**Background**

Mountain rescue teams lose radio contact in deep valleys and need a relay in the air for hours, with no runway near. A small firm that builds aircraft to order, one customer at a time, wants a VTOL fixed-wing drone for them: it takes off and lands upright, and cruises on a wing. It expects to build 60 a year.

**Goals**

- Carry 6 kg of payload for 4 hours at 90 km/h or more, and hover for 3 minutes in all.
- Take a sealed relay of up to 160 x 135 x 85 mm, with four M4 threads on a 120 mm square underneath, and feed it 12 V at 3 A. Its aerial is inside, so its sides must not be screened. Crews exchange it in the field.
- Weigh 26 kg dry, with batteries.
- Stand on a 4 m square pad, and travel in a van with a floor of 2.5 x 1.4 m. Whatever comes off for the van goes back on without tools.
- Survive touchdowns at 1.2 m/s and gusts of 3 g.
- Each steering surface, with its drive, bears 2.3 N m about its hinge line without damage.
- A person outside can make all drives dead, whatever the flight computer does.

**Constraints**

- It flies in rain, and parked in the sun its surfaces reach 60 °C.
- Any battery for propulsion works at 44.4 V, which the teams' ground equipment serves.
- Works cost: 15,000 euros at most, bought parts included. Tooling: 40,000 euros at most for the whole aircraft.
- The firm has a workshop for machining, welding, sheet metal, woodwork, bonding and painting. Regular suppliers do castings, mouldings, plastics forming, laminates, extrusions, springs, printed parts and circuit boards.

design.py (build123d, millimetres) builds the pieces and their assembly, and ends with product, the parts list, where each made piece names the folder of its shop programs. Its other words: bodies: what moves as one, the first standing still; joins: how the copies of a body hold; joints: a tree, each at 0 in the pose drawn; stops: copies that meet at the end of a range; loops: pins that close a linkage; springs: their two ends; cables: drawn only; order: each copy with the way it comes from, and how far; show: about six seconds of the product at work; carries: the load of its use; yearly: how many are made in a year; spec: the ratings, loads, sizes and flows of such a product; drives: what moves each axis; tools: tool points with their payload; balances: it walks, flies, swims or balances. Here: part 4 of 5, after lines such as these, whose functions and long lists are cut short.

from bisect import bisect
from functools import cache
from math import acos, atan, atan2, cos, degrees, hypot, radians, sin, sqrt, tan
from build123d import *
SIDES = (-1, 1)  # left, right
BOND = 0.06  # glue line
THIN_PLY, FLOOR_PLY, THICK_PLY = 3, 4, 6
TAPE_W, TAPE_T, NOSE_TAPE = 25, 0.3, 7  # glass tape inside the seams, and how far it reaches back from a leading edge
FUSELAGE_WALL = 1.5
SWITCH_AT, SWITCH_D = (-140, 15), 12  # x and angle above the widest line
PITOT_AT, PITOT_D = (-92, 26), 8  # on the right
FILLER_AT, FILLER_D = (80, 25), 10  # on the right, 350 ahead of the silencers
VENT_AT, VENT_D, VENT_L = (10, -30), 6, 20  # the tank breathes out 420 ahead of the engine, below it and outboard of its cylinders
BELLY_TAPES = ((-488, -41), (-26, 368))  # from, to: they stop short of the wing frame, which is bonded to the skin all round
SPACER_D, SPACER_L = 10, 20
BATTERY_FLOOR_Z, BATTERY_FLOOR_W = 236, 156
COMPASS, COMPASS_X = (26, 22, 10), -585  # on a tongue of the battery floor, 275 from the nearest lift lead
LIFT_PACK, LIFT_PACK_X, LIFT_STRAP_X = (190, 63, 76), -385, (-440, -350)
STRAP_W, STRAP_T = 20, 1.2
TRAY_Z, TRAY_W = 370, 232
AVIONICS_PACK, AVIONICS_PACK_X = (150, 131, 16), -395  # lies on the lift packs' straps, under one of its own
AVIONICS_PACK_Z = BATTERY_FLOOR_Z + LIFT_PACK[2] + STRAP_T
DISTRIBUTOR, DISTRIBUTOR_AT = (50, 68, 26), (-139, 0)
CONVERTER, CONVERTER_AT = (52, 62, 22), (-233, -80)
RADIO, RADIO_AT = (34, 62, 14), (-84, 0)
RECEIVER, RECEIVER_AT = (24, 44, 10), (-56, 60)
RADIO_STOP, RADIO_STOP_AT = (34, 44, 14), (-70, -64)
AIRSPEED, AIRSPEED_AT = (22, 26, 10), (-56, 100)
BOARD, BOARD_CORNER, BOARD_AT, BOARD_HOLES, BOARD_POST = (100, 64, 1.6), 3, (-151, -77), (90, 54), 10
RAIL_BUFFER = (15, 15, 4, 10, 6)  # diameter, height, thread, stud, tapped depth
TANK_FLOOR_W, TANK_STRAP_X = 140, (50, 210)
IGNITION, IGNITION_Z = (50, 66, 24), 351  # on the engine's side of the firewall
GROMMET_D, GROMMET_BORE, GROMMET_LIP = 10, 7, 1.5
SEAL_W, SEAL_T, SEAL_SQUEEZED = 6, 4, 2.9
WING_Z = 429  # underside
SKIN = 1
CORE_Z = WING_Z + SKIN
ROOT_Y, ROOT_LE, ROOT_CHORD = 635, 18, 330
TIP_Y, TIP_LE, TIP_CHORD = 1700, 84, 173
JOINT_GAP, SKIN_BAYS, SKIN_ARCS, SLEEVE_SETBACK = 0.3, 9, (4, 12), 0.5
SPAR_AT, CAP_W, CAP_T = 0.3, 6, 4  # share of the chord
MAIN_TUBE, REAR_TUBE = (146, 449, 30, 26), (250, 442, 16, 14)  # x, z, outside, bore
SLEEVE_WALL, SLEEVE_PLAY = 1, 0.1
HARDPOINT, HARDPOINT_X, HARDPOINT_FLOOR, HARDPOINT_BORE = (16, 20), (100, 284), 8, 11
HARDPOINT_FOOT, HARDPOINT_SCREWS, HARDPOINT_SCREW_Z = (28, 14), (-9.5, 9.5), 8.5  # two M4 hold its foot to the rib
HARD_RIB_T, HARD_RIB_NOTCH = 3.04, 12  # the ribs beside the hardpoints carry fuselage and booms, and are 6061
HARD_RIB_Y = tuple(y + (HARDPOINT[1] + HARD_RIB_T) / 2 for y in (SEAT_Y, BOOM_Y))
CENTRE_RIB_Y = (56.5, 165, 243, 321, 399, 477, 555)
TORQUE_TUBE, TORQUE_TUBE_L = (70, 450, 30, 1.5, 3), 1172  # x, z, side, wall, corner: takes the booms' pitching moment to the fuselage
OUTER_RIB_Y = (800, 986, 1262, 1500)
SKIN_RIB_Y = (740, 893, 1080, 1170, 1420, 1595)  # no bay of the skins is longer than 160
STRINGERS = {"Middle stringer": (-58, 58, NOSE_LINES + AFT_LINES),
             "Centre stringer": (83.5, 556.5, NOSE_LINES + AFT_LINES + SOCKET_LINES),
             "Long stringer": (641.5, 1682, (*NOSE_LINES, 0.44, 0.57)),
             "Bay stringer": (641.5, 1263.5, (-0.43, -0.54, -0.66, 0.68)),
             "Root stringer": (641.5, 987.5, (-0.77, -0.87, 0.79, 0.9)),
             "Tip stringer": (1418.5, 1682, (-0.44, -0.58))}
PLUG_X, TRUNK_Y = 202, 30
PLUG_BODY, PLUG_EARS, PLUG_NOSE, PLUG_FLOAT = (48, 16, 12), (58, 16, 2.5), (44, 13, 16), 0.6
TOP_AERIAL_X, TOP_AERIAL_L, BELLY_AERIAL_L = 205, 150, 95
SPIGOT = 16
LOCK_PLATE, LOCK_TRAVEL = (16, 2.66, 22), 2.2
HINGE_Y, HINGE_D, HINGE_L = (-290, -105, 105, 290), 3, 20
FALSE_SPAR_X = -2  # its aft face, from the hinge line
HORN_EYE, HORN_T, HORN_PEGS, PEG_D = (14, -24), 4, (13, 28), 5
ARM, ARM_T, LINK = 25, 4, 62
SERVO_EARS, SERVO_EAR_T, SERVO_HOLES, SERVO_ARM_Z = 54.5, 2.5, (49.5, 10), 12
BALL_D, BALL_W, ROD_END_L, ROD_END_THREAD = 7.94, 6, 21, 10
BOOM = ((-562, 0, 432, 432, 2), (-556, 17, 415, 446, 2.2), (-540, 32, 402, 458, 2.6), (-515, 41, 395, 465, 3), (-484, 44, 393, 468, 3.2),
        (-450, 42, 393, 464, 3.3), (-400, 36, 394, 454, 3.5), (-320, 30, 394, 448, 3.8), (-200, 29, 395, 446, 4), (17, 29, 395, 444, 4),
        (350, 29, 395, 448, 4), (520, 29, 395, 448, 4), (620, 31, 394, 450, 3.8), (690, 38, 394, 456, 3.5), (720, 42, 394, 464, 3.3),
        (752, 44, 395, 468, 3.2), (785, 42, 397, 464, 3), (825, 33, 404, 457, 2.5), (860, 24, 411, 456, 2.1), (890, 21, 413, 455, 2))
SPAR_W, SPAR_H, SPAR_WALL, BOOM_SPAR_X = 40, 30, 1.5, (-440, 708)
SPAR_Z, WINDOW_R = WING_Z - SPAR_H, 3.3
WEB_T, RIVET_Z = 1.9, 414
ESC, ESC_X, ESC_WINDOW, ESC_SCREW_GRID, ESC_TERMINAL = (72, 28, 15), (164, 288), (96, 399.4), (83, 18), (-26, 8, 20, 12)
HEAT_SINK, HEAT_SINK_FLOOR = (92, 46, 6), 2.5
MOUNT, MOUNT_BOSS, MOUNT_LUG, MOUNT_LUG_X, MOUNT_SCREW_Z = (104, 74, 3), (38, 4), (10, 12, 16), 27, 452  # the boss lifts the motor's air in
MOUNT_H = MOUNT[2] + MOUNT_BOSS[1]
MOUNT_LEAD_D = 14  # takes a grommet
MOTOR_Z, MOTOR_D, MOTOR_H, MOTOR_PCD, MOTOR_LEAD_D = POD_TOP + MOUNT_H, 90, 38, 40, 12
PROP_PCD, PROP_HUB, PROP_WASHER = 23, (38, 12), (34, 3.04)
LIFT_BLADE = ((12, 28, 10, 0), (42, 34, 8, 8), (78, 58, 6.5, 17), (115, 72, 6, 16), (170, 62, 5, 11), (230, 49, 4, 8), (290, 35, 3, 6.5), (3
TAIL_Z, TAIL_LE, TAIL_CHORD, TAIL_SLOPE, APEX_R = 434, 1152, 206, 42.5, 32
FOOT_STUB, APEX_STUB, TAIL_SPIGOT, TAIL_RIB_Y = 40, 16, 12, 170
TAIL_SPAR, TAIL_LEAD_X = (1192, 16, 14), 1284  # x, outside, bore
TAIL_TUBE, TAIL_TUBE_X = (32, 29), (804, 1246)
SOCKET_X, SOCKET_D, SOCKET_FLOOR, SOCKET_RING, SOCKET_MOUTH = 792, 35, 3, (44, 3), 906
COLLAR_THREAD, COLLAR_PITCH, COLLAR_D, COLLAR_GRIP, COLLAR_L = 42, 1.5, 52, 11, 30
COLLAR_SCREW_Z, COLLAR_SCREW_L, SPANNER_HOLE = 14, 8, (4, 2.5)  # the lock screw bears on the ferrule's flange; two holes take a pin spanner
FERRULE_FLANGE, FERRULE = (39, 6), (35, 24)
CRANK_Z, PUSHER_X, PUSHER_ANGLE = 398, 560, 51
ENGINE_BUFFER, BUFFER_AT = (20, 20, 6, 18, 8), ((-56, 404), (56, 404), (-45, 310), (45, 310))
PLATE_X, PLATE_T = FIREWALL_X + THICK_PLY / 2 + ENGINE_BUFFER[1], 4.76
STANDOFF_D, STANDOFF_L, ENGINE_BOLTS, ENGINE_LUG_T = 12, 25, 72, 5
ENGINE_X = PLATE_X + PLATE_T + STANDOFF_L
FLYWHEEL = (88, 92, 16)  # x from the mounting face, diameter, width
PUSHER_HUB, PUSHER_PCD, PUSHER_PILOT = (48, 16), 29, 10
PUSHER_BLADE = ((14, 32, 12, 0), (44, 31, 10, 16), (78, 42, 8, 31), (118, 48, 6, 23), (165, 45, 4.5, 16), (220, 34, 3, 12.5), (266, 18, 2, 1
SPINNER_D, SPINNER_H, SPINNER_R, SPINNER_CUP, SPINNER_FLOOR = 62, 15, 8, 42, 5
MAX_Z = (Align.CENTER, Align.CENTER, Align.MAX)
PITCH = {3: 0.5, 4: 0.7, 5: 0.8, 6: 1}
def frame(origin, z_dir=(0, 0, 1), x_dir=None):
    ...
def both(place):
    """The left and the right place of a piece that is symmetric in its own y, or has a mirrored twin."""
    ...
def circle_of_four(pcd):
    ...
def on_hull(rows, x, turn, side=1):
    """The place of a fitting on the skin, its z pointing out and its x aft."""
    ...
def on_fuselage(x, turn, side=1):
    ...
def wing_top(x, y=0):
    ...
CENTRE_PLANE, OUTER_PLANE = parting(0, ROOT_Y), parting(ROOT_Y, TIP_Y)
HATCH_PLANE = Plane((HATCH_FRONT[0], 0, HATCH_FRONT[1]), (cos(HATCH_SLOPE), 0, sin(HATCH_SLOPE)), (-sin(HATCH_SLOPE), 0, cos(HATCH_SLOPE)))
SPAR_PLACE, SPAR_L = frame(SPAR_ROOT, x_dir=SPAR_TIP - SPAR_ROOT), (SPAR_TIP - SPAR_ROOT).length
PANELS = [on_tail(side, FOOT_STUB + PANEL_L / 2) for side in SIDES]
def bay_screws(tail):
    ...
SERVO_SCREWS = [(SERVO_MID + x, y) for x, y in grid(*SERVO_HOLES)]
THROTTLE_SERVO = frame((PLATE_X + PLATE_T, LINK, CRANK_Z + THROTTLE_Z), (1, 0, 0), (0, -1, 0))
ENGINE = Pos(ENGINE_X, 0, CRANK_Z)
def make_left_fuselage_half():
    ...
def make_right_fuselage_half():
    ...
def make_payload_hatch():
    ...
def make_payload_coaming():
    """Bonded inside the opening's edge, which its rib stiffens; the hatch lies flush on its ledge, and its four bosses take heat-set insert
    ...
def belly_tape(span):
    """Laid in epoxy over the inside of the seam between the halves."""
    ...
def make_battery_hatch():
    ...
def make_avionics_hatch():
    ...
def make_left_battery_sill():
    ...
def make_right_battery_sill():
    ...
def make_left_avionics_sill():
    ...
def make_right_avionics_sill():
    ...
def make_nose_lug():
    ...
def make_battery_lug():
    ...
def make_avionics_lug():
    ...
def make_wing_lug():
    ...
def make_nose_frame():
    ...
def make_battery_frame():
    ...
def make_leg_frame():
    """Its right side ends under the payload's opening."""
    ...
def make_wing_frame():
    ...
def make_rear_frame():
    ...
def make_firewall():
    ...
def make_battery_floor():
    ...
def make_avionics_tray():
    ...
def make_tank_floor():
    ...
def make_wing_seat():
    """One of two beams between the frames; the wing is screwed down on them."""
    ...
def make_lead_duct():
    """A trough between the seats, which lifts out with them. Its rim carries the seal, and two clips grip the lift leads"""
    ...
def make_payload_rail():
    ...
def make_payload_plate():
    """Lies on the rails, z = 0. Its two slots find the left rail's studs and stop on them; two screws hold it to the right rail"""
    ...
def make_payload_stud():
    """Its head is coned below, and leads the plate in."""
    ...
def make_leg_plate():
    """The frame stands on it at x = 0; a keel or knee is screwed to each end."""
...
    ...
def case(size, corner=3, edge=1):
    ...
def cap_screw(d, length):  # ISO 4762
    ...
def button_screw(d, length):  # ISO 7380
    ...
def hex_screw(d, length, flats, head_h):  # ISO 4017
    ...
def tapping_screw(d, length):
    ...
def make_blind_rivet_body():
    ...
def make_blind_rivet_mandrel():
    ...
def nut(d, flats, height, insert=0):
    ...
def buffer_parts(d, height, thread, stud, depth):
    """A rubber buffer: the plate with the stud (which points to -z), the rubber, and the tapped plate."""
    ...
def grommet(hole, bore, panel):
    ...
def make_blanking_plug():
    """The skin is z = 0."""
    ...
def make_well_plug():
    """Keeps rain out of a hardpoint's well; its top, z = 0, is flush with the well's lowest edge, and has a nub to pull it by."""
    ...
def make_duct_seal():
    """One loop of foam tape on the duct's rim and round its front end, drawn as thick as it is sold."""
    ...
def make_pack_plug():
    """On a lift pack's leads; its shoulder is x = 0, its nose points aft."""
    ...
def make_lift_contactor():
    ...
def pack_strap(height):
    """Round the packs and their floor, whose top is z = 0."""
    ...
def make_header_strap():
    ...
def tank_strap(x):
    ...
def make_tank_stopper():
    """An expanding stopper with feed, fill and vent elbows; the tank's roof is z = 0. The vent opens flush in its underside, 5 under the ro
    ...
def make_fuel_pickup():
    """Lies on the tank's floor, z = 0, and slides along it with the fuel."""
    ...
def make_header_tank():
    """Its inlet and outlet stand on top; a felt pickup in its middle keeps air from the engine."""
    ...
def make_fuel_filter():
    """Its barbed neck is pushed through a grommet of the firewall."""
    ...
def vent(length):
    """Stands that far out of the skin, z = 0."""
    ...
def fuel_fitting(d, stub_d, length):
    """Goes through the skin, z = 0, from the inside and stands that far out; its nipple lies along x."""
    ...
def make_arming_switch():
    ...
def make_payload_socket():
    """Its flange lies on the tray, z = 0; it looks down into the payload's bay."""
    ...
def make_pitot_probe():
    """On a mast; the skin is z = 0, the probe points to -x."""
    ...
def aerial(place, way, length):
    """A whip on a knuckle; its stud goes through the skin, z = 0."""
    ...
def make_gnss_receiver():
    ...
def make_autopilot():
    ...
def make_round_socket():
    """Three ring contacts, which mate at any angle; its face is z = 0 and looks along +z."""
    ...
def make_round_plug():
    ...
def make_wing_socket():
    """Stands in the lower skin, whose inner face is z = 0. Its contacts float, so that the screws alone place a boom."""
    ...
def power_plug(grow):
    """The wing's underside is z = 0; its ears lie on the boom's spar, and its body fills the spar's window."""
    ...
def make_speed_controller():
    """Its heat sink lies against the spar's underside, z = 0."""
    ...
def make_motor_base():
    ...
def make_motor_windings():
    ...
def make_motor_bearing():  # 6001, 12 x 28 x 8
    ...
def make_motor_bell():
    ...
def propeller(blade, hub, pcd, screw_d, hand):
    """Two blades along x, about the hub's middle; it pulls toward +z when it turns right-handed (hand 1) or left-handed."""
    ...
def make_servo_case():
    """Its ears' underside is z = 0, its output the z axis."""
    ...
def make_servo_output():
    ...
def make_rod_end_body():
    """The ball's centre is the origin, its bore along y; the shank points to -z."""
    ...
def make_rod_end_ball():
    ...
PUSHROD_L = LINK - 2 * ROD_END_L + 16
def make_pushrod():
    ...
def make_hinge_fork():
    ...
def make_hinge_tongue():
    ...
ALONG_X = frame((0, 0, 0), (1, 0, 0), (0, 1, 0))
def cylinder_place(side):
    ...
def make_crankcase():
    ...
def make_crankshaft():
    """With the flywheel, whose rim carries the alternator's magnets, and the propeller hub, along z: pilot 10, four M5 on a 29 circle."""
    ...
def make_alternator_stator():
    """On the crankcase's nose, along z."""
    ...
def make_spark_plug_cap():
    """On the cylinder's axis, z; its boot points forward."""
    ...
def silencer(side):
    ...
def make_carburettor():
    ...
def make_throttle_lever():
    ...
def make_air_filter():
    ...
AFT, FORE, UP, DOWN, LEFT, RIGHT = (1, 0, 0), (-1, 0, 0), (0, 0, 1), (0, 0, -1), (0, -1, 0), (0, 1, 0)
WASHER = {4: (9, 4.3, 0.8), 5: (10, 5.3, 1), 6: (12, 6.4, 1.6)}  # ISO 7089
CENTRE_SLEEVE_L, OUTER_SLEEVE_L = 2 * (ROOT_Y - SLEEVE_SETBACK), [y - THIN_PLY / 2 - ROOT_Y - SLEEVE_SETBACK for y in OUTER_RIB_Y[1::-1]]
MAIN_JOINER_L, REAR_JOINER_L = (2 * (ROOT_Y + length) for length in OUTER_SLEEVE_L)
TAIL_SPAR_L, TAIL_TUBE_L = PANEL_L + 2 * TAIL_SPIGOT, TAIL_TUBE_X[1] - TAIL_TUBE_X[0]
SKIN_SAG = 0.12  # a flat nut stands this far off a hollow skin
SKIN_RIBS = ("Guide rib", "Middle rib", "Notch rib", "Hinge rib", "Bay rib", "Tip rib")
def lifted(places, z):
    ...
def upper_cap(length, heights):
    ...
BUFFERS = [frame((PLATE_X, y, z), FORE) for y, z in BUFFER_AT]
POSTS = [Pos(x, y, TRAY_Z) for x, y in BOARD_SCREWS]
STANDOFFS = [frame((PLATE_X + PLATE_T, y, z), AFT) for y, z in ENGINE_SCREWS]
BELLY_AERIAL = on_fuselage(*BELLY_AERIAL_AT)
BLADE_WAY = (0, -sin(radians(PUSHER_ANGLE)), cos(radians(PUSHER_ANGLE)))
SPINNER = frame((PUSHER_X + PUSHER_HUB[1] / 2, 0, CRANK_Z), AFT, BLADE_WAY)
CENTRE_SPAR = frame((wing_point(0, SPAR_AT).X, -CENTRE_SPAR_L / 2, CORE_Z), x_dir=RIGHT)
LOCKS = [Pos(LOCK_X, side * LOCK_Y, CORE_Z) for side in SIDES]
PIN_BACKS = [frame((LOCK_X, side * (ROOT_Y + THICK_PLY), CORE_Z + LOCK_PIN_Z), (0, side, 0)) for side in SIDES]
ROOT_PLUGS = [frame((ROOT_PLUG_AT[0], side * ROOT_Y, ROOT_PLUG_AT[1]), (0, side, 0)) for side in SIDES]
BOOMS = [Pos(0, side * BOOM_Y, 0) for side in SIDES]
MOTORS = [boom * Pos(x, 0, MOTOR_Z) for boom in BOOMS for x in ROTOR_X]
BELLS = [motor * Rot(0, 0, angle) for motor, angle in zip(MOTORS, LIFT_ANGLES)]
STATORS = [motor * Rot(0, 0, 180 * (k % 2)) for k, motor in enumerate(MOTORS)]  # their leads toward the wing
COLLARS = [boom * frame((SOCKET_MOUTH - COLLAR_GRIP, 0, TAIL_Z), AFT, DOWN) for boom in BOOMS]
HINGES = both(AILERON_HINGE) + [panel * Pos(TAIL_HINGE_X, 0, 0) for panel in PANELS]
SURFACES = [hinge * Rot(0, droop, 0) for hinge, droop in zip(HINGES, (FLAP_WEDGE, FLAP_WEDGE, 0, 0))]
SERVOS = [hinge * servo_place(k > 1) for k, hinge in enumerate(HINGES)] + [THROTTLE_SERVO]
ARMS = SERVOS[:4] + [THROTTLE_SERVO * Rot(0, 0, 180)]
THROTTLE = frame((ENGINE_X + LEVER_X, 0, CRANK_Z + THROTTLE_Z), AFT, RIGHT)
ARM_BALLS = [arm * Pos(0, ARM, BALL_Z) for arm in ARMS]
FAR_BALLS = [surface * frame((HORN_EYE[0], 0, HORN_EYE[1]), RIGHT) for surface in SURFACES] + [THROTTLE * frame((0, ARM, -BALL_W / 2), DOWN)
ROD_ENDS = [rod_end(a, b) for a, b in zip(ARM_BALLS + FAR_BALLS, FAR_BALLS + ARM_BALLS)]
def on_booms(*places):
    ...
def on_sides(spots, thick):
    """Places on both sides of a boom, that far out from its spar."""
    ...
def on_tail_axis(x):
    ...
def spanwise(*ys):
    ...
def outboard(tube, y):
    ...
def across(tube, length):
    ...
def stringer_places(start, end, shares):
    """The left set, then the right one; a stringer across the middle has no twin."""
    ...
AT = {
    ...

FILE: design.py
    "Interface board": [Pos(*BOARD_AT, TRAY_Z + BOARD_POST)],
    "Board post": POSTS,
    "Post screw": [post * frame((0, 0, -FLOOR_PLY), DOWN) for post in POSTS],
    "Board screw": lifted(POSTS, BOARD_POST + BOARD[2]),
    "Arming switch": [on_fuselage(*SWITCH_AT, -1)],
    "Pitot probe": [on_fuselage(*PITOT_AT)],
    "Belly aerial": [BELLY_AERIAL],
    "Top aerial": [TOP_AERIAL],
    "Aerial nut": [BELLY_AERIAL * frame((0, 0, -FUSELAGE_WALL - 3 * SKIN_SAG), DOWN), TOP_AERIAL * frame((0, 0, -SKIN - SKIN_SAG / 4), DOWN)],
    "Engine buffer": BUFFERS,
    "Buffer washer": lifted(BUFFERS, ENGINE_BUFFER[1] + THICK_PLY),
    "Buffer screw": lifted(BUFFERS, ENGINE_BUFFER[1] + THICK_PLY + WASHER[6][2]),
    "Buffer nut": [buffer * frame((0, 0, -PLATE_T), DOWN) for buffer in BUFFERS],
    "Engine standoff": STANDOFFS,
    "Standoff screw": [standoff * frame((0, 0, -PLATE_T), DOWN) for standoff in STANDOFFS],
    "Engine screw": lifted(STANDOFFS, STANDOFF_L + ENGINE_LUG_T),
    "Engine": [ENGINE],
    "Crankshaft": [frame((ENGINE_X, 0, CRANK_Z), AFT, BLADE_WAY)],
    "Alternator stator": [ENGINE * ALONG_X * Pos(0, 0, FLYWHEEL[0] - 1)],
    "Spark plug cap": [ENGINE * cylinder_place(side) for side in SIDES],
    "Throttle lever": [THROTTLE],
    "Pusher propeller": [frame((PUSHER_X, 0, CRANK_Z), FORE, BLADE_WAY)],
    "Spinner plate": [SPINNER],
    "Pusher screw": [SPINNER * Pos(x, y, SPINNER_FLOOR) for x, y in circle_of_four(PUSHER_PCD)],
    "Centre skin": [CENTRE_PLANE.location],
    "Centre spar web": [CENTRE_SPAR],
    "Centre spar cap": [CENTRE_SPAR * Pos(0, 0, BOND / 2), CENTRE_SPAR * upper_cap(CENTRE_SPAR_L, SPAR_HEIGHTS[:1] * 2)],
    "Centre rib": spanwise(*CENTRE_RIB_Y),
    "Hardpoint rib": spanwise(*HARD_RIB_Y),
    "Torque tube": across(TORQUE_TUBE, TORQUE_TUBE_L),
    "Wing vent": [frame((x, y, WING_Z), DOWN) for x, y in WING_VENTS],
    "End rib": spanwise(ROOT_Y - THICK_PLY / 2),
    "Front hardpoint": [Pos(x, y, CORE_Z) for x, y in WING_SCREWS[:4]],
    "Rear hardpoint": [Pos(x, y, CORE_Z) for x, y in WING_SCREWS[4:]],
    "Hardpoint screw": [frame((at + x, side * (y + HARD_RIB_T / 2), CORE_Z + HARDPOINT_SCREW_Z), (0, side, 0))
                        for y in HARD_RIB_Y for side in SIDES for at in HARDPOINT_X for x in HARDPOINT_SCREWS],
    "Wing screw": [Pos(x, y, CORE_Z + HARDPOINT_FLOOR) for x, y in WING_SCREWS],
    "Well plug": [Pos(x, y, min(wing_top(x + way * HARDPOINT_BORE / 2) for way in SIDES) + SKIN) for x, y in WING_SCREWS],
    **{name: stringer_places(*row) for name, row in STRINGERS.items()},
    "Centre main sleeve": across(MAIN_TUBE, CENTRE_SLEEVE_L),
    "Centre rear sleeve": across(REAR_TUBE, CENTRE_SLEEVE_L),
    "Main joiner": across(MAIN_TUBE, MAIN_JOINER_L),
    "Rear joiner": across(REAR_TUBE, REAR_JOINER_L),
    "Lock": LOCKS,
    "Lock spring": lifted(LOCKS, LOCK_PLATE[2]),
    "Wing socket": [Pos(PLUG_X, y, CORE_Z) for y in PLUG_Y],
    "Trunk plug": [Pos(PLUG_X, y, WING_Z) for y in PLUG_Y[2:]],
    "Round connector": ROOT_PLUGS + on_tail_axis(SOCKET_X + THICK_PLY),
    "Boom fairing": BOOMS,
    "Left skin": both(OUTER_PLANE.location)[:1],
    "Right skin": [OUTER_PLANE.location],
    "Root rib": spanwise(ROOT_Y + THICK_PLY / 2),
    "Sleeve rib": spanwise(OUTER_RIB_Y[0]),
    "Stop rib": spanwise(OUTER_RIB_Y[1]),
    "Servo rib": spanwise(OUTER_RIB_Y[2]),
    "Outer rib": spanwise(OUTER_RIB_Y[3]),
    **{name: spanwise(y) for name, y in zip(SKIN_RIBS, SKIN_RIB_Y)},
    "Outer spar web": both(SPAR_PLACE),
    "Outer spar cap": [spar * cap for spar in both(SPAR_PLACE) for cap in (Pos(0, 0, BOND / 2), upper_cap(SPAR_L, SPAR_HEIGHTS[1:]))],
    "Inner cradle": outboard(MAIN_TUBE, CRADLE_Y[0]),
    "Outer cradle": outboard(MAIN_TUBE, CRADLE_Y[1]),
    "Outer main sleeve": outboard(MAIN_TUBE, ROOT_Y + SLEEVE_SETBACK),
    "Outer rear sleeve": outboard(REAR_TUBE, ROOT_Y + SLEEVE_SETBACK),
    "Aileron spar": [hinge * Pos(FALSE_SPAR_X - THIN_PLY / 2, 0, 0) * Rot(0, 0, 90 * side) for hinge, side in zip(HINGES, SIDES)],
    "Lock pin": [back * frame((0, 0, -THICK_PLY), DOWN) for back in PIN_BACKS],
    "Lock washer": PIN_BACKS,
    "Lock nut": lifted(PIN_BACKS, WASHER[6][2]),
    "Aileron": SURFACES[:2],
    "Ruddervator": SURFACES[2:],
    "Horn": SURFACES,
    "Hinge block": [hinge * Pos(FALSE_SPAR_X - THIN_PLY, y, 0) for hinge in HINGES for y in HINGE_Y],
    "Hinge fork": [hinge * Pos(0, y, 0) for hinge in HINGES for y in HINGE_Y],
    "Hinge tongue": [surface * Pos(0, y, 0) for surface in SURFACES for y in HINGE_Y],
    "Wing servo bay": HINGES[:2],
    "Tail servo bay": HINGES[2:],
    "Cover screw": [hinge * place for k, hinge in enumerate(HINGES) for place in bay_screws(k > 1)],
    "Servo case": SERVOS,
    "Servo output": ARMS,
    "Servo screw": [servo * Pos(x, y, SERVO_EAR_T) for servo in SERVOS[:4] for x, y in SERVO_SCREWS],
    "Throttle servo screw": [THROTTLE_SERVO * Pos(x, y, SERVO_EAR_T) for x, y in SERVO_SCREWS],
    "Rod end ball": ARM_BALLS + FAR_BALLS,
    "Rod end body": ROD_ENDS,
    "Pushrod": lifted(ROD_ENDS[:5], (PUSHROD_L - LINK) / 2),
    "Jam nut": [end * frame((0, 0, -ROD_END_L), DOWN) for end in ROD_ENDS],
    "Ball screw": lifted(ARM_BALLS + FAR_BALLS[4:], BALL_W / 2),
    "Horn screw": lifted(FAR_BALLS[:4], BALL_W / 2),
    "Horn nut": [ball * frame((0, 0, -BALL_W / 2 - HORN_T), DOWN) for ball in FAR_BALLS[:4]],
    "Boom": BOOMS,
    "Boom web": on_booms(*spanwise((SPAR_W + WEB_T) / 2)),
    "Web rivet": on_booms(*on_sides(RIVETS, WEB_T)),
    "Boom block": on_booms(*[Pos(x, 0, BLOCK_TOP) for x in HARDPOINT_X]),
    "Web screw": on_booms(*on_sides(MOUNT_SCREWS, WEB_T), *on_sides(BLOCK_SCREWS, 0)),
    "Speed controller": on_booms(*[Pos(x, 0, SPAR_Z) for x in ESC_X]),
    "Controller screw": on_booms(*[frame((x, y, SPAR_Z - HEAT_SINK_FLOOR), DOWN) for x, y in ESC_SCREWS]),
    "Blanking plug": on_booms(*[on_hull(BOOM, *at, side) for side in SIDES for at in ACCESS_HOLES]),
    "Boom plug": on_booms(Pos(PLUG_X, 0, WING_Z)),
    "Motor plate": lifted(MOTORS, -MOUNT_H),
    "Motor grommet": [stator * Pos(MOUNT_LUG_X, 0, MOUNT[2] / 2 - MOUNT_H) for stator in STATORS],
    "Motor": STATORS,
    "Motor bearing": [motor * Pos(0, 0, z) for motor in MOTORS for z in (2, 23)],
    "Motor bell": BELLS,
    "Motor screw": [motor * frame((x, y, -MOUNT_H), DOWN) for motor in MOTORS for x, y in circle_of_four(MOTOR_PCD)],
    "Clockwise propeller": lifted(BELLS[::3], MOTOR_H + PROP_HUB[1] / 2),
    "Anticlockwise propeller": lifted(BELLS[1:3], MOTOR_H + PROP_HUB[1] / 2),
    "Propeller washer": lifted(BELLS, MOTOR_H + PROP_HUB[1]),
    "Propeller screw": [bell * Pos(x, y, MOTOR_H + PROP_HUB[1] + PROP_WASHER[1]) for bell in BELLS for x, y in circle_of_four(PROP_PCD)],
    "Tube socket": on_tail_axis(SOCKET_X),
    "Tube ferrule": on_tail_axis(SOCKET_MOUTH),
    "Tube collar": COLLARS,
    "Collar screw": [collar * on_collar(0) * Pos(0, 0, COLLAR_SCREW_L - (COLLAR_D - FERRULE_FLANGE[0]) / 2) for collar in COLLARS],
    "Tail tube": on_tail_axis(TAIL_TUBE_X[0]),
    "Plug holder": on_tail_axis(TAIL_TUBE_X[0]),
    "Tail foot": [boom * Pos(0, 0, TAIL_Z) * Rot(90 + side * (90 - TAIL_SLOPE), 0, 0) for boom, side in zip(BOOMS, SIDES)],
    "Tail apex": [Pos(0, 0, APEX_Z)],
    "Tail skin": PANELS,
    "Tail spar": [panel * frame((TAIL_SPAR[0], -TAIL_SPAR_L / 2, 0), RIGHT) for panel in PANELS],
    "Tail rib": [panel * place for panel in PANELS for place in spanwise(TAIL_RIB_Y)],
    "Ruddervator spar": [hinge * Pos(FALSE_SPAR_X - THIN_PLY / 2, 0, 0) * Rot(0, 0, 90) for hinge in HINGES[2:]],
}

if __name__ == "__main__":
    left_fuselage_half = make_left_fuselage_half()
    right_fuselage_half = make_right_fuselage_half()
    front_belly_tape = belly_tape(BELLY_TAPES[0])
    rear_belly_tape = belly_tape(BELLY_TAPES[1])
    payload_coaming = make_payload_coaming()
    payload_hatch = make_payload_hatch()
    left_battery_sill = make_left_battery_sill()
    left_avionics_sill = make_left_avionics_sill()
    right_battery_sill = make_right_battery_sill()
    right_avionics_sill = make_right_avionics_sill()
    battery_hatch = make_battery_hatch()
    avionics_hatch = make_avionics_hatch()
    nose_lug = make_nose_lug()
    battery_lug = make_battery_lug()
    avionics_lug = make_avionics_lug()
    wing_lug = make_wing_lug()
    hatch_insert = tube(5, 4, 8, MAX_Z)
    hatch_screw_piece = button_screw(4, 10)
    nose_frame = make_nose_frame()
    battery_frame = make_battery_frame()
    leg_frame = make_leg_frame()
    wing_frame = make_wing_frame()
    rear_frame = make_rear_frame()
    firewall = make_firewall()
    battery_floor = make_battery_floor()
    avionics_tray = make_avionics_tray()
    tank_floor = make_tank_floor()
    wing_seat = make_wing_seat()
    seat_washer = tube(*WASHER[5])
    seat_screw = hex_screw(5, 16, 8, 3.5)
    lead_duct = make_lead_duct()
    duct_seal = make_duct_seal()
    payload_rail = make_payload_rail()
    payload_stud = make_payload_stud()
    payload_plate = make_payload_plate()
    stud_screw = button_screw(4, 16)
    plate_screw = cap_screw(4, 14)
    rail_buffer_stud = buffer_parts(*RAIL_BUFFER)[0]
    rail_buffer_rubber = buffer_parts(*RAIL_BUFFER)[1]
    rail_buffer_plate = buffer_parts(*RAIL_BUFFER)[2]
    rail_washer = tube(*WASHER[4])
    rail_screw = button_screw(4, 12)
    leg_plate = make_leg_plate()
    keel_piece = make_keel()
    knee = make_knee()
    keel_screw = cap_screw(5, 14)
    front_bow = make_front_bow()
    rear_bow = make_rear_bow()
    bow_spacer = tube(SPACER_D, 5.3, SPACER_L)
    bow_screw = button_screw(5, 40)
    fuel_tank = make_fuel_tank()
    front_tank_strap = tank_strap(TANK_STRAP_X[0])
    rear_tank_strap = tank_strap(TANK_STRAP_X[1])
    tank_stopper = make_tank_stopper()
    fuel_pickup = make_fuel_pickup()
    header_tank = make_header_tank()
    header_strap = make_header_strap()
    fuel_filter = make_fuel_filter()
    fuel_filler = fuel_fitting(FILLER_D, FILLER_D - 2, 6)
    vent_nipple = fuel_fitting(VENT_D, VENT_D - 1, VENT_L)
    frame_grommet = grommet(GROMMET_D, GROMMET_BORE, THICK_PLY)
    lift_pack = case(LIFT_PACK)
    pack_plug = make_pack_plug()
    lift_pack_strap = pack_strap(LIFT_PACK[2])
    avionics_pack_strap = pack_strap(AVIONICS_PACK_Z + AVIONICS_PACK[2] - BATTERY_FLOOR_Z)
    avionics_pack = case(AVIONICS_PACK)
    foam_pad = make_foam_pad()
    autopilot = make_autopilot()
    ignition_box = case(IGNITION)
    power_distributor = case(DISTRIBUTOR)
    lift_contactor = make_lift_contactor()
    converter = case(CONVERTER)
    payload_socket = make_payload_socket()
    compass = case(COMPASS)
    telemetry_radio = case(RADIO)
    control_receiver = case(RECEIVER)
    radio_stop = case(RADIO_STOP)
    airspeed_sensor = case(AIRSPEED)
    gnss_receiver = make_gnss_receiver()
    interface_board = make_interface_board()
    board_post = nut(3, 5.5, BOARD_POST)
    post_screw = button_screw(3, 8)
    board_screw = button_screw(3, 6)
    arming_switch = make_arming_switch()
    pitot_probe = make_pitot_probe()
    belly_aerial = aerial(BELLY_AERIAL, -1, BELLY_AERIAL_L)
    top_aerial = aerial(TOP_AERIAL, 1, TOP_AERIAL_L)
    aerial_nut = nut(6, 10, 3)
    engine_buffer_stud = buffer_parts(*ENGINE_BUFFER)[0]
    engine_buffer_rubber = buffer_parts(*ENGINE_BUFFER)[1]
    engine_buffer_plate = buffer_parts(*ENGINE_BUFFER)[2]
    buffer_washer = tube(*WASHER[6])
    buffer_screw = button_screw(6, 14)
    buffer_nut = nut(6, 10, 5.2, 7)
    engine_plate = make_engine_plate()
    engine_standoff = make_engine_standoff()
    standoff_screw = cap_screw(5, 16)
    engine_screw = cap_screw(5, 16)
    crankcase = make_crankcase()
    crankshaft = make_crankshaft()
    alternator_stator = make_alternator_stator()
    spark_plug_cap = make_spark_plug_cap()
    left_silencer = silencer(-1)
    right_silencer = silencer(1)
    carburettor = make_carburettor()
    throttle_lever = make_throttle_lever()
    air_filter = make_air_filter()

    pusher_propeller = propeller(PUSHER_BLADE, PUSHER_HUB, PUSHER_PCD, 5, -1)
    spinner_plate = make_spinner_plate()
    pusher_screw = cap_screw(5, 30)
    centre_lower_skin = make_centre_lower_skin()
    centre_upper_skin = make_centre_upper_skin()
    centre_spar_web = make_centre_spar_web()
    centre_spar_cap = strip(CENTRE_SPAR_L)
    centre_rib_piece = make_centre_rib()
    hardpoint_rib = make_hardpoint_rib()
    torque_tube = make_torque_tube()
    centre_tape = wing_tape(THICK_PLY + 2 - ROOT_Y, ROOT_Y - THICK_PLY - 2)
    wing_vent = vent(15)
    end_rib = make_end_rib()
    front_hardpoint = make_front_hardpoint()
    rear_hardpoint = make_rear_hardpoint()
    hardpoint_screw = button_screw(4, 12)
    wing_screw = cap_screw(6, 20)
    well_plug = make_well_plug()
    wing_fairing = make_wing_fairing()
    middle_stringer = make_middle_stringer()
    centre_stringer = make_centre_stringer()
    long_stringer = make_long_stringer()
    bay_stringer = make_bay_stringer()
    root_stringer = make_root_stringer()
    tip_stringer = make_tip_stringer()
    centre_main_sleeve = sleeve(MAIN_TUBE, CENTRE_SLEEVE_L)
    centre_rear_sleeve = sleeve(REAR_TUBE, CENTRE_SLEEVE_L)
    main_joiner = tube(*MAIN_TUBE[2:], MAIN_JOINER_L)
    rear_joiner = tube(*REAR_TUBE[2:], REAR_JOINER_L)
    lock_housing = make_lock_housing()
    lock_plate = make_lock_plate()
    lock_button = make_lock_button()
    lock_spring = make_lock_spring()
    wing_socket = make_wing_socket()
    trunk_plug = power_plug(PLUG_FLOAT)
    round_socket = make_round_socket()
    round_plug = make_round_plug()
    boom_fairing = make_boom_fairing()
    left_lower_skin = make_left_lower_skin()
    left_upper_skin = make_left_upper_skin()
    right_lower_skin = make_right_lower_skin()
    right_upper_skin = make_right_upper_skin()
    root_rib = make_root_rib()
    sleeve_rib = make_sleeve_rib()
    stop_rib = make_stop_rib()
    servo_rib = make_servo_rib()
    outer_rib = make_outer_rib()
    guide_rib = make_guide_rib()
    middle_rib = make_middle_rib()
    notch_rib = make_notch_rib()
    hinge_rib = make_hinge_rib()
    bay_rib = make_bay_rib()
    tip_rib = make_tip_rib()
    left_tape = wing_tape(SPIGOT + 2 - TIP_Y, -ROOT_Y - THICK_PLY - 2)
    right_tape = wing_tape(ROOT_Y + THICK_PLY + 2, TIP_Y - SPIGOT - 2)
    outer_spar_web = make_outer_spar_web()
    outer_spar_cap = strip(SPAR_L)
    inner_cradle = make_inner_cradle()
    outer_cradle = make_outer_cradle()
    outer_main_sleeve = sleeve(MAIN_TUBE, OUTER_SLEEVE_L[0])
    outer_rear_sleeve = sleeve(REAR_TUBE, OUTER_SLEEVE_L[1])
    aileron_spar = make_aileron_spar()
    lock_pin = make_lock_pin()
    lock_washer = tube(*WASHER[6])
    lock_nut = nut(6, 10, 5.2, 7)
    left_winglet = make_left_winglet()
    right_winglet = make_right_winglet()
    aileron = make_aileron()
    ruddervator = make_ruddervator()
    horn = make_horn()
    hinge_block = make_hinge_block()
    hinge_fork = make_hinge_fork()
    hinge_tongue = make_hinge_tongue()
    wing_servo_frame = make_wing_servo_frame()
    wing_servo_cover = make_wing_servo_cover()
    tail_servo_frame = make_tail_servo_frame()
    tail_servo_cover = make_tail_servo_cover()
    cover_screw = tapping_screw(2.2, 6.5)
    servo_case = make_servo_case()
    servo_output = make_servo_output()
    servo_screw = tapping_screw(2.9, 9.5)
    throttle_servo_screw = button_screw(3, 8)
    rod_end_ball = make_rod_end_ball()
    rod_end_body = make_rod_end_body()
    pushrod = make_pushrod()
    ball_screw = button_screw(3, 10)
    horn_screw = button_screw(3, 14)
    jam_nut = nut(3, 5.5, 1.5)
    horn_nut = nut(3, 5.5, 2.4, 4)
    left_boom_half = make_left_boom_half()
    right_boom_half = make_right_boom_half()
    boom_web = make_boom_web()
    boom_cheek = make_boom_cheek()
    boom_spar = make_boom_spar()
    rivet_body = make_blind_rivet_body()
    rivet_mandrel = make_blind_rivet_mandrel()
    front_former = make_front_former()
    middle_former = make_middle_former()
    rear_former = make_rear_former()
    web_former = make_web_former()
    socket_former_piece = make_socket_former()
    boom_block = make_boom_block()
    web_screw = button_screw(4, 10)
    speed_controller = make_speed_controller()
    controller_screw = tapping_screw(2.9, 6.5)
    blanking_plug = make_blanking_plug()
    boom_plug = power_plug(0)
    motor_plate = make_motor_plate()
    motor_grommet = grommet(MOUNT_LEAD_D, MOTOR_LEAD_D - 0.5, MOUNT[2])
    motor_base = make_motor_base()
    motor_windings = make_motor_windings()
    motor_bearing = make_motor_bearing()
    motor_bell = make_motor_bell()
    motor_screw = cap_screw(4, 12)
    clockwise_propeller = propeller(LIFT_BLADE, PROP_HUB, PROP_PCD, 4, -1)
    anticlockwise_propeller = propeller(LIFT_BLADE, PROP_HUB, PROP_PCD, 4, 1)
    propeller_washer = make_propeller_washer()
    propeller_screw = button_screw(4, 20)
    tube_socket = make_tube_socket()
    tube_ferrule = make_tube_ferrule()
    tube_collar = make_tube_collar()
    collar_screw = cap_screw(4, COLLAR_SCREW_L)
    tail_tube = tube(*TAIL_TUBE, TAIL_TUBE_L)
    plug_holder = make_plug_holder()
    tail_foot = make_tail_foot()
    tail_apex = make_tail_apex()
    tail_lower_skin = make_tail_lower_skin()
    tail_upper_skin = make_tail_upper_skin()
    tail_spar = tube(*TAIL_SPAR[1:], TAIL_SPAR_L)
    tail_rib = make_tail_rib()
    tail_tape = make_tail_tape()
    ruddervator_spar = make_ruddervator_spar()

    assembly = Compound(children=[
        Location() * left_fuselage_half,  # Left fuselage half-1
        Location() * right_fuselage_half,  # Right fuselage half-1
        Location() * front_belly_tape,  # Belly tape-1
        Location() * rear_belly_tape,  # Rear belly tape-1
        Location() * payload_coaming,  # Payload coaming-1
        Location() * payload_hatch,  # Payload hatch-1
        *[at * hatch_insert for at in AT["Coaming insert"]],  # Coaming insert
        *[at * hatch_screw_piece for at in AT["Payload hatch screw"]],  # Payload hatch screw
        HATCH_PLANE.location * left_battery_sill,  # Left battery sill-1
        HATCH_PLANE.location * left_avionics_sill,  # Left avionics sill-1
        HATCH_PLANE.location * right_battery_sill,  # Right battery sill-1
        HATCH_PLANE.location * right_avionics_sill,  # Right avionics sill-1
        *[at * battery_hatch for at in AT["Battery hatch"]],  # Battery hatch
        *[at * avionics_hatch for at in AT["Avionics hatch"]],  # Avionics hatch
        Location() * nose_lug,  # Nose lug-1
        Location() * battery_lug,  # Battery lug-1
        Location() * avionics_lug,  # Avionics lug-1
        Location() * wing_lug,  # Wing lug-1
        *[at * hatch_insert for at in AT["Hatch insert"]],  # Hatch insert
        *[at * hatch_screw_piece for at in AT["Hatch screw"]],  # Hatch screw
        Location() * nose_frame,  # Nose frame-1
        Location() * battery_frame,  # Battery frame-1
        Location() * leg_frame,  # Leg frame-1
        Location() * wing_frame,  # Wing frame-1
        Location() * rear_frame,  # Rear frame-1
        Location() * firewall,  # Firewall-1
        *[at * battery_floor for at in AT["Battery floor"]],  # Battery floor
        *[at * avionics_tray for at in AT["Avionics tray"]],  # Avionics tray
        *[at * tank_floor for at in AT["Tank floor"]],  # Tank floor
        *[at * wing_seat for at in AT["Wing seat"]],  # Wing seat
        *[at * seat_washer for at in AT["Seat washer"]],  # Seat washer
        *[at * seat_screw for at in AT["Seat screw"]],  # Seat screw
        Location() * lead_duct,  # Lead duct-1
        Location() * duct_seal,  # Duct seal-1
        *[at * payload_rail for at in AT["Payload rail"]],  # Payload rail
        *[at * rail_buffer_stud for at in AT["Rail buffer"]],  # Rail buffer stud
        *[at * rail_buffer_rubber for at in AT["Rail buffer"]],  # Rail buffer rubber
        *[at * rail_buffer_plate for at in AT["Rail buffer"]],  # Rail buffer plate
        *[at * rail_washer for at in AT["Rail washer"]],  # Rail washer
        *[at * rail_screw for at in AT["Rail screw"]],  # Rail screw
        *[at * payload_stud for at in AT["Payload stud"]],  # Payload stud
        *[at * stud_screw for at in AT["Stud screw"]],  # Stud screw
        *[at * payload_plate for at in AT["Payload plate"]],  # Payload plate
        *[at * rail_washer for at in AT["Plate washer"]],  # Plate washer
        *[at * plate_screw for at in AT["Plate screw"]],  # Plate screw
        *[at * leg_plate for at in AT["Leg plate"]],  # Leg plate
        *[at * keel_piece for at in AT["Keel"]],  # Keel
        *[at * knee for at in AT["Keel"]],  # Knee
        *[at * keel_screw for at in AT["Keel screw"]],  # Keel screw
        *[at * front_bow for at in AT["Front bow"]],  # Front bow
        *[at * rear_bow for at in AT["Rear bow"]],  # Rear bow
        *[at * bow_spacer for at in AT["Bow spacer"]],  # Bow spacer
        *[at * bow_screw for at in AT["Bow screw"]],  # Bow screw
        Location() * fuel_tank,  # Fuel tank-1
        Location() * front_tank_strap,  # Front tank strap-1
        Location() * rear_tank_strap,  # Rear tank strap-1
        *[at * tank_stopper for at in AT["Tank stopper"]],  # Tank stopper
        *[at * fuel_pickup for at in AT["Fuel pickup"]],  # Fuel pickup
        *[at * header_tank for at in AT["Header tank"]],  # Header tank
        *[at * header_strap for at in AT["Header strap"]],  # Header strap
        *[at * fuel_filter for at in AT["Fuel filter"]],  # Fuel filter
        *[at * fuel_filler for at in AT["Fuel filler"]],  # Fuel filler
        *[at * vent_nipple for at in AT["Vent nipple"]],  # Vent nipple
        *[at * frame_grommet for at in AT["Grommet"]],  # Grommet
        *[at * lift_pack for at in AT["Lift pack"]],  # Lift pack
        *[at * pack_plug for at in AT["Pack plug"]],  # Pack plug
        *[at * lift_pack_strap for at in AT["Lift pack strap"]],  # Lift pack strap
        *[at * avionics_pack for at in AT["Avionics pack"]],  # Avionics pack
        *[at * avionics_pack_strap for at in AT["Avionics pack strap"]],  # Avionics pack strap
        *[at * foam_pad for at in AT["Foam pad"]],  # Foam pad
        *[at * autopilot for at in AT["Autopilot"]],  # Autopilot
        *[at * ignition_box for at in AT["Ignition box"]],  # Ignition box
        *[at * power_distributor for at in AT["Power distributor"]],  # Power distributor
        *[at * lift_contactor for at in AT["Lift contactor"]],  # Lift contactor
        *[at * converter for at in AT["Converter"]],  # Converter
        *[at * payload_socket for at in AT["Payload socket"]],  # Payload socket
        *[at * compass for at in AT["Compass"]],  # Compass
        *[at * telemetry_radio for at in AT["Telemetry radio"]],  # Telemetry radio
        *[at * control_receiver for at in AT["Control receiver"]],  # Control receiver
        *[at * radio_stop for at in AT["Radio stop"]],  # Radio stop
        *[at * airspeed_sensor for at in AT["Airspeed sensor"]],  # Airspeed sensor
        *[at * gnss_receiver for at in AT["GNSS receiver"]],  # GNSS receiver
        *[at * interface_board for at in AT["Interface board"]],  # Interface board
        *[at * board_post for at in AT["Board post"]],  # Board post
        *[at * post_screw for at in AT["Post screw"]],  # Post screw
        *[at * board_screw for at in AT["Board screw"]],  # Board screw
        *[at * arming_switch for at in AT["Arming switch"]],  # Arming switch
        *[at * pitot_probe for at in AT["Pitot probe"]],  # Pitot probe
        *[at * belly_aerial for at in AT["Belly aerial"]],  # Belly aerial
        *[at * top_aerial for at in AT["Top aerial"]],  # Top aerial
        *[at * aerial_nut for at in AT["Aerial nut"]],  # Aerial nut
        *[at * engine_buffer_stud for at in AT["Engine buffer"]],  # Engine buffer stud
        *[at * engine_buffer_rubber for at in AT["Engine buffer"]],  # Engine buffer rubber
        *[at * engine_buffer_plate for at in AT["Engine buffer"]],  # Engine buffer plate
        *[at * buffer_washer for at in AT["Buffer washer"]],  # Buffer washer
        *[at * buffer_screw for at in AT["Buffer screw"]],  # Buffer screw
        *[at * buffer_nut for at in AT["Buffer nut"]],  # Buffer nut
        Location() * engine_plate,  # Engine plate-1
        *[at * engine_standoff for at in AT["Engine standoff"]],  # Engine standoff
        *[at * standoff_screw for at in AT["Standoff screw"]],  # Standoff screw
        *[at * engine_screw for at in AT["Engine screw"]],  # Engine screw
        *[at * crankcase for at in AT["Engine"]],  # Crankcase
        *[at * crankshaft for at in AT["Crankshaft"]],  # Crankshaft
        *[at * alternator_stator for at in AT["Alternator stator"]],  # Alternator stator
        *[at * spark_plug_cap for at in AT["Spark plug cap"]],  # Spark plug cap
        *[at * left_silencer for at in AT["Engine"]],  # Left silencer
        *[at * right_silencer for at in AT["Engine"]],  # Right silencer
        *[at * carburettor for at in AT["Engine"]],  # Carburettor
        *[at * throttle_lever for at in AT["Throttle lever"]],  # Throttle lever
        *[at * air_filter for at in AT["Engine"]],  # Air filter
        *[at * pusher_propeller for at in AT["Pusher propeller"]],  # Pusher propeller
        *[at * spinner_plate for at in AT["Spinner plate"]],  # Spinner plate
        *[at * pusher_screw for at in AT["Pusher screw"]],  # Pusher screw
        *[at * centre_lower_skin for at in AT["Centre skin"]],  # Centre lower skin
        *[at * centre_upper_skin for at in AT["Centre skin"]],  # Centre upper skin
        *[at * centre_spar_web for at in AT["Centre spar web"]],  # Centre spar web
        *[at * centre_spar_cap for at in AT["Centre spar cap"]],  # Centre spar cap
        *[at * centre_rib_piece for at in AT["Centre rib"]],  # Centre rib
        *[at * hardpoint_rib for at in AT["Hardpoint rib"]],  # Hardpoint rib
        *[at * torque_tube for at in AT["Torque tube"]],  # Torque tube
        Location() * centre_tape,  # Centre tape-1
        *[at * wing_vent for at in AT["Wing vent"]],  # Wing vent
        *[at * end_rib for at in AT["End rib"]],  # End rib
        *[at * front_hardpoint for at in AT["Front hardpoint"]],  # Front hardpoint
        *[at * rear_hardpoint for at in AT["Rear hardpoint"]],  # Rear hardpoint
        *[at * hardpoint_screw for at in AT["Hardpoint screw"]],  # Hardpoint screw
        *[at * wing_screw for at in AT["Wing screw"]],  # Wing screw
        *[at * well_plug for at in AT["Well plug"]],  # Well plug
        Location() * wing_fairing,  # Wing fairing-1
        *[at * middle_stringer for at in AT["Middle stringer"]],  # Middle stringer
        *[at * centre_stringer for at in AT["Centre stringer"]],  # Centre stringer
        *[at * long_stringer for at in AT["Long stringer"]],  # Long stringer
        *[at * bay_stringer for at in AT["Bay stringer"]],  # Bay stringer
        *[at * root_stringer for at in AT["Root stringer"]],  # Root stringer
        *[at * tip_stringer for at in AT["Tip stringer"]],  # Tip stringer
        *[at * centre_main_sleeve for at in AT["Centre main sleeve"]],  # Centre main sleeve
        *[at * centre_rear_sleeve for at in AT["Centre rear sleeve"]],  # Centre rear sleeve
        *[at * main_joiner for at in AT["Main joiner"]],  # Main joiner
        *[at * rear_joiner for at in AT["Rear joiner"]],  # Rear joiner
        *[at * lock_housing for at in AT["Lock"]],  # Lock housing
        *[at * lock_plate for at in AT["Lock"]],  # Lock plate
        *[at * lock_button for at in AT["Lock"]],  # Lock button
        *[at * lock_spring for at in AT["Lock spring"]],  # Lock spring
        *[at * wing_socket for at in AT["Wing socket"]],  # Wing socket
        *[at * trunk_plug for at in AT["Trunk plug"]],  # Trunk plug
        *[at * round_socket for at in AT["Round connector"]],  # Round socket
        *[at * round_plug for at in AT["Round connector"]],  # Round plug
        *[at * boom_fairing for at in AT["Boom fairing"]],  # Boom fairing
        *[at * left_lower_skin for at in AT["Left skin"]],  # Left lower skin
        *[at * left_upper_skin for at in AT["Left skin"]],  # Left upper skin
        *[at * right_lower_skin for at in AT["Right skin"]],  # Right lower skin
        *[at * right_upper_skin for at in AT["Right skin"]],  # Right upper skin
        *[at * root_rib for at in AT["Root rib"]],  # Root rib
        *[at * sleeve_rib for at in AT["Sleeve rib"]],  # Sleeve rib
        *[at * stop_rib for at in AT["Stop rib"]],  # Stop rib
        *[at * servo_rib for at in AT["Servo rib"]],  # Servo rib
        *[at * outer_rib for at in AT["Outer rib"]],  # Outer rib
        *[at * guide_rib for at in AT["Guide rib"]],  # Guide rib
        *[at * middle_rib for at in AT["Middle rib"]],  # Middle rib
        *[at * notch_rib for at in AT["Notch rib"]],  # Notch rib
        *[at * hinge_rib for at in AT["Hinge rib"]],  # Hinge rib
        *[at * bay_rib for at in AT["Bay rib"]],  # Bay rib
        *[at * tip_rib for at in AT["Tip rib"]],  # Tip rib
        Location() * left_tape,  # Left tape-1
        Location() * right_tape,  # Right tape-1
        *[at * outer_spar_web for at in AT["Outer spar web"]],  # Outer spar web
        *[at * outer_spar_cap for at in AT["Outer spar cap"]],  # Outer spar cap
        *[at * inner_cradle for at in AT["Inner cradle"]],  # Inner cradle
        *[at * outer_cradle for at in AT["Outer cradle"]],  # Outer cradle
        *[at * outer_main_sleeve for at in AT["Outer main sleeve"]],  # Outer main sleeve
        *[at * outer_rear_sleeve for at in AT["Outer rear sleeve"]],  # Outer rear sleeve
        *[at * aileron_spar for at in AT["Aileron spar"]],  # Aileron spar
        *[at * lock_pin for at in AT["Lock pin"]],  # Lock pin
        *[at * lock_washer for at in AT["Lock washer"]],  # Lock washer
        *[at * lock_nut for at in AT["Lock nut"]],  # Lock nut
        Location() * left_winglet,  # Left winglet-1
        Location() * right_winglet,  # Right winglet-1
        *[at * aileron for at in AT["Aileron"]],  # Aileron
        *[at * ruddervator for at in AT["Ruddervator"]],  # Ruddervator
        *[at * horn for at in AT["Horn"]],  # Horn
        *[at * hinge_block for at in AT["Hinge block"]],  # Hinge block
        *[at * hinge_fork for at in AT["Hinge fork"]],  # Hinge fork
        *[at * hinge_tongue for at in AT["Hinge tongue"]],  # Hinge tongue
        *[at * wing_servo_frame for at in AT["Wing servo bay"]],  # Wing servo frame
        *[at * wing_servo_cover for at in AT["Wing servo bay"]],  # Wing servo cover
        *[at * tail_servo_frame for at in AT["Tail servo bay"]],  # Tail servo frame
        *[at * tail_servo_cover for at in AT["Tail servo bay"]],  # Tail servo cover
        *[at * cover_screw for at in AT["Cover screw"]],  # Cover screw
        *[at * servo_case for at in AT["Servo case"]],  # Servo case
        *[at * servo_output for at in AT["Servo output"]],  # Servo output
        *[at * servo_screw for at in AT["Servo screw"]],  # Servo screw
        *[at * throttle_servo_screw for at in AT["Throttle servo screw"]],  # Throttle servo screw
        *[at * rod_end_ball for at in AT["Rod end ball"]],  # Rod end ball
        *[at * rod_end_body for at in AT["Rod end body"]],  # Rod end body
        *[at * pushrod for at in AT["Pushrod"]],  # Pushrod
        *[at * ball_screw for at in AT["Ball screw"]],  # Ball screw
        *[at * horn_screw for at in AT["Horn screw"]],  # Horn screw
        *[at * jam_nut for at in AT["Jam nut"]],  # Jam nut
        *[at * horn_nut for at in AT["Horn nut"]],  # Horn nut
        *[at * left_boom_half for at in AT["Boom"]],  # Left boom half
        *[at * right_boom_half for at in AT["Boom"]],  # Right boom half
        *[at * boom_web for at in AT["Boom web"]],  # Boom web
        *[at * boom_cheek for at in AT["Boom web"]],  # Boom cheek
        *[at * boom_spar for at in AT["Boom"]],  # Boom spar
        *[at * rivet_body for at in AT["Web rivet"]],  # Rivet body
        *[at * rivet_mandrel for at in AT["Web rivet"]],  # Rivet mandrel
        *[at * front_former for at in AT["Boom"]],  # Front former
        *[at * middle_former for at in AT["Boom"]],  # Middle former
        *[at * rear_former for at in AT["Boom"]],  # Rear former
        *[at * web_former for at in AT["Boom"]],  # Web former
        *[at * socket_former_piece for at in AT["Boom"]],  # Socket former
        *[at * boom_block for at in AT["Boom block"]],  # Boom block
        *[at * web_screw for at in AT["Web screw"]],  # Web screw
        *[at * speed_controller for at in AT["Speed controller"]],  # Speed controller
        *[at * controller_screw for at in AT["Controller screw"]],  # Controller screw
        *[at * blanking_plug for at in AT["Blanking plug"]],  # Blanking plug
        *[at * boom_plug for at in AT["Boom plug"]],  # Boom plug
        *[at * motor_plate for at in AT["Motor plate"]],  # Motor plate
        *[at * motor_grommet for at in AT["Motor grommet"]],  # Motor grommet
        *[at * motor_base for at in AT["Motor"]],  # Motor base
        *[at * motor_windings for at in AT["Motor"]],  # Motor windings
        *[at * motor_bearing for at in AT["Motor bearing"]],  # Motor bearing
        *[at * motor_bell for at in AT["Motor bell"]],  # Motor bell
        *[at * motor_screw for at in AT["Motor screw"]],  # Motor screw
        *[at * clockwise_propeller for at in AT["Clockwise propeller"]],  # Clockwise propeller
        *[at * anticlockwise_propeller for at in AT["Anticlockwise propeller"]],  # Anticlockwise propeller
        *[at * propeller_washer for at in AT["Propeller washer"]],  # Propeller washer
        *[at * propeller_screw for at in AT["Propeller screw"]],  # Propeller screw
        *[at * tube_socket for at in AT["Tube socket"]],  # Tube socket
        *[at * tube_ferrule for at in AT["Tube ferrule"]],  # Tube ferrule
        *[at * tube_collar for at in AT["Tube collar"]],  # Tube collar
        *[at * collar_screw for at in AT["Collar screw"]],  # Collar screw
        *[at * tail_tube for at in AT["Tail tube"]],  # Tail tube
        *[at * plug_holder for at in AT["Plug holder"]],  # Plug holder
        *[at * tail_foot for at in AT["Tail foot"]],  # Tail foot
        *[at * tail_apex for at in AT["Tail apex"]],  # Tail apex
        *[at * tail_lower_skin for at in AT["Tail skin"]],  # Tail lower skin
        *[at * tail_upper_skin for at in AT["Tail skin"]],  # Tail upper skin
        *[at * tail_spar for at in AT["Tail spar"]],  # Tail spar
        *[at * tail_rib for at in AT["Tail rib"]],  # Tail rib
        *[at * tail_tape for at in AT["Tail skin"]],  # Tail tape
        *[at * ruddervator_spar for at in AT["Ruddervator spar"]],  # Ruddervator spar
    ])


# ---------------------------------------------------------------- pieces

GREY, BLACK, DARK = "#c6c8ca paint", "black paint", "black plastic"  # two-pack polyurethane, which keeps fuel off the skins and the plywood of the tank's bay
ALLOY, BLACK_ALLOY = "aluminium 6061-T6", "black anodised"
ENGINE_NAME = "petrol motor, two-stroke opposed twin 60 cc, 3.8 kW at 7500 rpm, with carburettor, air filter, silencers and a 200 W flywheel alternator"
MOTOR_NAME = "brushless outrunner motor 8318, 170 rpm/V, 50 V, 70 A, 100 A peak, in two sealed bearings 6001"
SERVO_NAME = "digital servo 65 g, 7.4 V, 3.2 N m at stall, metal gears, with aluminium arm 25"
ROD_END_NAME = "steel ball link M3, female, bore 3"
HINGE_NAME = "pinned hinge point 3 x 40, glass-filled nylon with steel pin"
RIVET_NAME = "blind rivet 3.2 x 6, dome head, aluminium, set in a stack of 3.4"


def made(material, finish, *names):
    return {name: {"folder": name.lower().replace(" ", "_"), "material": material, "finish": finish} for name in names}


def standard(size, *names):
    return {name: {"bought": size} for name in names}


def bought(name, material, finish, grams, threads=(), **more):
    return {"bought": name, "material": material, "finish": finish, "grams": round(grams, 1), **({"threads": list(threads)} if threads else {}), **more}


def thread(d, at, start, end, male=False, pitch=None):
    return {"male": male, "d": d, "pitch": pitch or PITCH[d], "from": [*at, start], "to": [*at, end]}


def carbon_tube(outside, bore, length):
    return bought(f"roll-wrapped carbon tube {outside:g} x {bore:g} x {length:g}", "carbon fibre", DARK, 0.00122 * (outside ** 2 - bore ** 2) * length)


def carbon_sleeve(joiner, length):
    return carbon_tube(sleeve_d(joiner), joiner[2] + SLEEVE_PLAY, length)


def carbon_strip(length):
    return bought(f"pultruded carbon strip {CAP_W} x {CAP_T} x {length:.0f}", "carbon fibre", DARK, 0.00155 * CAP_W * CAP_T * length)


def glass_tape(length):
    return bought(f"woven glass tape {TAPE_W} x {TAPE_T} x {length}, laid in epoxy", "glass fibre", "white plastic", 0.0018 * TAPE_W * TAPE_T * length)


def strap(length):
    return bought(f"hook-and-loop strap {STRAP_W} x {length}", "fabric", "black fabric", length / 35, flexible=True)


def buffer(role, size, grams):
    d, height, screw_d, stud, depth = size
    name = f"rubber buffer mount {d} x {height} M{screw_d}, stud {stud} mm, tapped {depth} deep"
    return {f"{role} stud": bought(name, "zinc steel", "zinc steel", grams[0], [thread(screw_d, (0, 0), 0, -stud, True)]),
            f"{role} rubber": bought(name, "rubber NR", "black rubber", grams[1]),
            f"{role} plate": bought(name, "zinc steel", "zinc steel", grams[2], [thread(screw_d, (0, 0), height, height - depth)])}


PIECES = {
    **made("PC", GREY, "Left fuselage half", "Right fuselage half", "Battery hatch", "Avionics hatch", "Centre lower skin", "Centre upper skin", "Left lower skin", "Left upper skin",
           "Right lower skin", "Right upper skin", "Left boom half", "Right boom half", "Tail lower skin", "Tail upper skin"),
    **made("plywood", "plywood", "Nose frame", "Battery frame", "Leg frame", "Battery floor", "Avionics tray", "Payload plate", "Centre spar web",
           "Centre rib", "End rib", "Root rib", "Sleeve rib", "Stop rib", "Servo rib", "Outer rib", *SKIN_RIBS, "Outer spar web", "Aileron spar",
           "Front former", "Middle former", "Rear former", "Tail rib", "Ruddervator spar"),
    **made("plywood", BLACK, "Wing frame", "Tank floor", "Rear frame", "Firewall"),
    **made("cedar", GREY, "Aileron", "Ruddervator"),
    **made("cedar", "cedar", "Hinge block", *STRINGERS),
    **made("PA12", GREY, "Left winglet", "Right winglet", "Tail foot", "Tail apex", "Boom fairing", "Wing fairing", "Payload hatch", "Wing servo cover", "Tail servo cover"),
    **made("PA12", "white plastic", "Nose lug", "Battery lug", "Avionics lug", "Wing lug", "Lock housing", "Lock button", "Wing servo frame", "Tail servo frame",
           "Inner cradle", "Outer cradle", "Plug holder", "Lead duct", "Payload coaming"),
    **made("PC", "#c6c8ca plastic", "Left battery sill", "Right battery sill", "Left avionics sill", "Right avionics sill"),
    **made("PA12", BLACK, "Horn"),
    **made(ALLOY, "aluminium", "Wing seat", "Payload rail", "Payload stud", "Leg plate", "Boom block", "Motor plate", "Engine standoff",
           "Tube socket", "Tube ferrule", "Keel", "Knee", "Boom spar", "Web former", "Socket former"),
    **made(ALLOY, BLACK_ALLOY, "Engine plate", "Spinner plate", "Propeller washer", "Tube collar", "Hardpoint rib", "Front hardpoint", "Rear hardpoint"),
    **made("aluminium 7075-T6", BLACK, "Front bow", "Rear bow"),
    **made("aluminium 7075-T6", "aluminium", "Boom web", "Boom cheek"),
    **made("stainless steel 304", "stainless steel", "Lock pin", "Lock plate", "Lock spring"),
    **made("HDPE", "white plastic", "Fuel tank"),
    **made("foam", "black foam", "Foam pad"),
    **made("FR4", "green plastic", "Interface board"),

    **standard("INSERT M4x8", "Hatch insert", "Coaming insert"),
    **standard("ISO7380 M3x6", "Board screw"),
    **standard("ISO7380 M3x8", "Post screw", "Throttle servo screw"),
    **standard("ISO7380 M3x10", "Ball screw"),
    **standard("ISO7380 M3x14", "Horn screw"),
    **standard("ISO7380 M4x10", "Hatch screw", "Payload hatch screw", "Web screw"),
    **standard("ISO7380 M4x12", "Rail screw", "Hardpoint screw"),
    **standard("ISO7380 M4x16", "Stud screw"),
    **standard("ISO7380 M4x20", "Propeller screw"),
    **standard("ISO4017 M5x16", "Seat screw"),
    **standard("ISO7380 M5x40", "Bow screw"),
    **standard("ISO7380 M6x14", "Buffer screw"),
    **standard("ISO4762 M4x8", "Collar screw"),
    **standard("ISO4762 M4x12", "Motor screw"),
    **standard("ISO4762 M4x14", "Plate screw"),
    **standard("ISO4762 M5x14", "Keel screw"),
    **standard("ISO4762 M5x16", "Standoff screw", "Engine screw"),
    **standard("ISO4762 M5x30", "Pusher screw"),
    **standard("ISO4762 M6x20", "Wing screw"),
    **standard("TAPPING 2.2x6.5", "Cover screw"),
    **standard("TAPPING 2.9x6.5", "Controller screw"),
    **standard("TAPPING 2.9x9.5", "Servo screw"),
    **standard("ISO7089 M4", "Rail washer", "Plate washer"),
    **standard("ISO7089 M5", "Seat washer"),
    **standard("ISO7089 M6", "Buffer washer", "Lock washer"),
    **standard("ISO10511 M3", "Horn nut"),
    **standard("ISO7040 M6", "Buffer nut", "Lock nut"),
    **standard("ISO4035 M3", "Jam nut"),
    **standard("ISO4035 M6", "Aerial nut"),
    **standard(f"ROD M3x{PUSHROD_L}", "Pushrod"),
    **buffer("Rail buffer", RAIL_BUFFER, (2.9, 2.4, 2.3)),
    **buffer("Engine buffer", ENGINE_BUFFER, (8.6, 5.6, 5.8)),
    "Bow spacer": bought("aluminium round spacer M5 x 20, plain, outside 10", "aluminium", BLACK_ALLOY, 3),
    "Rivet body": bought(RIVET_NAME, "aluminium AlMg3.5", "aluminium", 0.16, set=True),
    "Rivet mandrel": bought(RIVET_NAME, "mild steel", "zinc steel", 0.18, set=True),
    "Board post": bought("brass board post M3 x 10, tapped through", "brass", "brass", 1.8, [thread(3, (0, 0), 0, 5), thread(3, (0, 0), BOARD_POST, 5)]),
    "Grommet": bought("rubber grommet, hole 10, bore 7, panel 6", "rubber NBR", "black rubber", 0.7),
    "Motor grommet": bought("thin-walled rubber grommet, hole 14, bore 11.5, panel 3", "rubber EPDM", "black rubber", 0.5),
    "Blanking plug": bought("rubber blind grommet, hole 8, panel 1.5, light grey", "rubber EPDM", "#c6c8ca plastic", 0.2),
    "Well plug": bought("rubber push-in plug with pull nub, hole 11, light grey", "rubber EPDM", "#c6c8ca plastic", 0.6),
    "Duct seal": bought(f"self-adhesive closed-cell NBR foam tape {SEAL_W} x {SEAL_T} x 830", "foam", "black foam", 3),
    "Front tank strap": strap(850),
    "Rear tank strap": strap(800),
    "Lift pack strap": strap(500),
    "Avionics pack strap": strap(550),
    "Header strap": strap(250),
    "Belly tape": glass_tape(448),
    "Rear belly tape": glass_tape(402),
    "Centre tape": glass_tape(1254),
    "Left tape": glass_tape(1041),
    "Right tape": glass_tape(1041),
    "Tail tape": glass_tape(657),

    "Centre main sleeve": carbon_sleeve(MAIN_TUBE, CENTRE_SLEEVE_L),
    "Centre rear sleeve": carbon_sleeve(REAR_TUBE, CENTRE_SLEEVE_L),
    "Outer main sleeve": carbon_sleeve(MAIN_TUBE, OUTER_SLEEVE_L[0]),
    "Outer rear sleeve": carbon_sleeve(REAR_TUBE, OUTER_SLEEVE_L[1]),
    "Main joiner": carbon_tube(*MAIN_TUBE[2:], MAIN_JOINER_L),
    "Rear joiner": carbon_tube(*REAR_TUBE[2:], REAR_JOINER_L),
    "Torque tube": bought(f"square carbon tube 30 x 30 x 1.5 x {TORQUE_TUBE_L}, plies at 45 degrees", "carbon fibre", DARK, 0.25 * TORQUE_TUBE_L),
    "Tail tube": carbon_tube(*TAIL_TUBE, TAIL_TUBE_L),
    "Tail spar": carbon_tube(*TAIL_SPAR[1:], TAIL_SPAR_L),
    "Centre spar cap": carbon_strip(CENTRE_SPAR_L),
    "Outer spar cap": carbon_strip(SPAR_L),

    "Crankcase": bought(ENGINE_NAME, "aluminium", "#77797c paint", 1500),
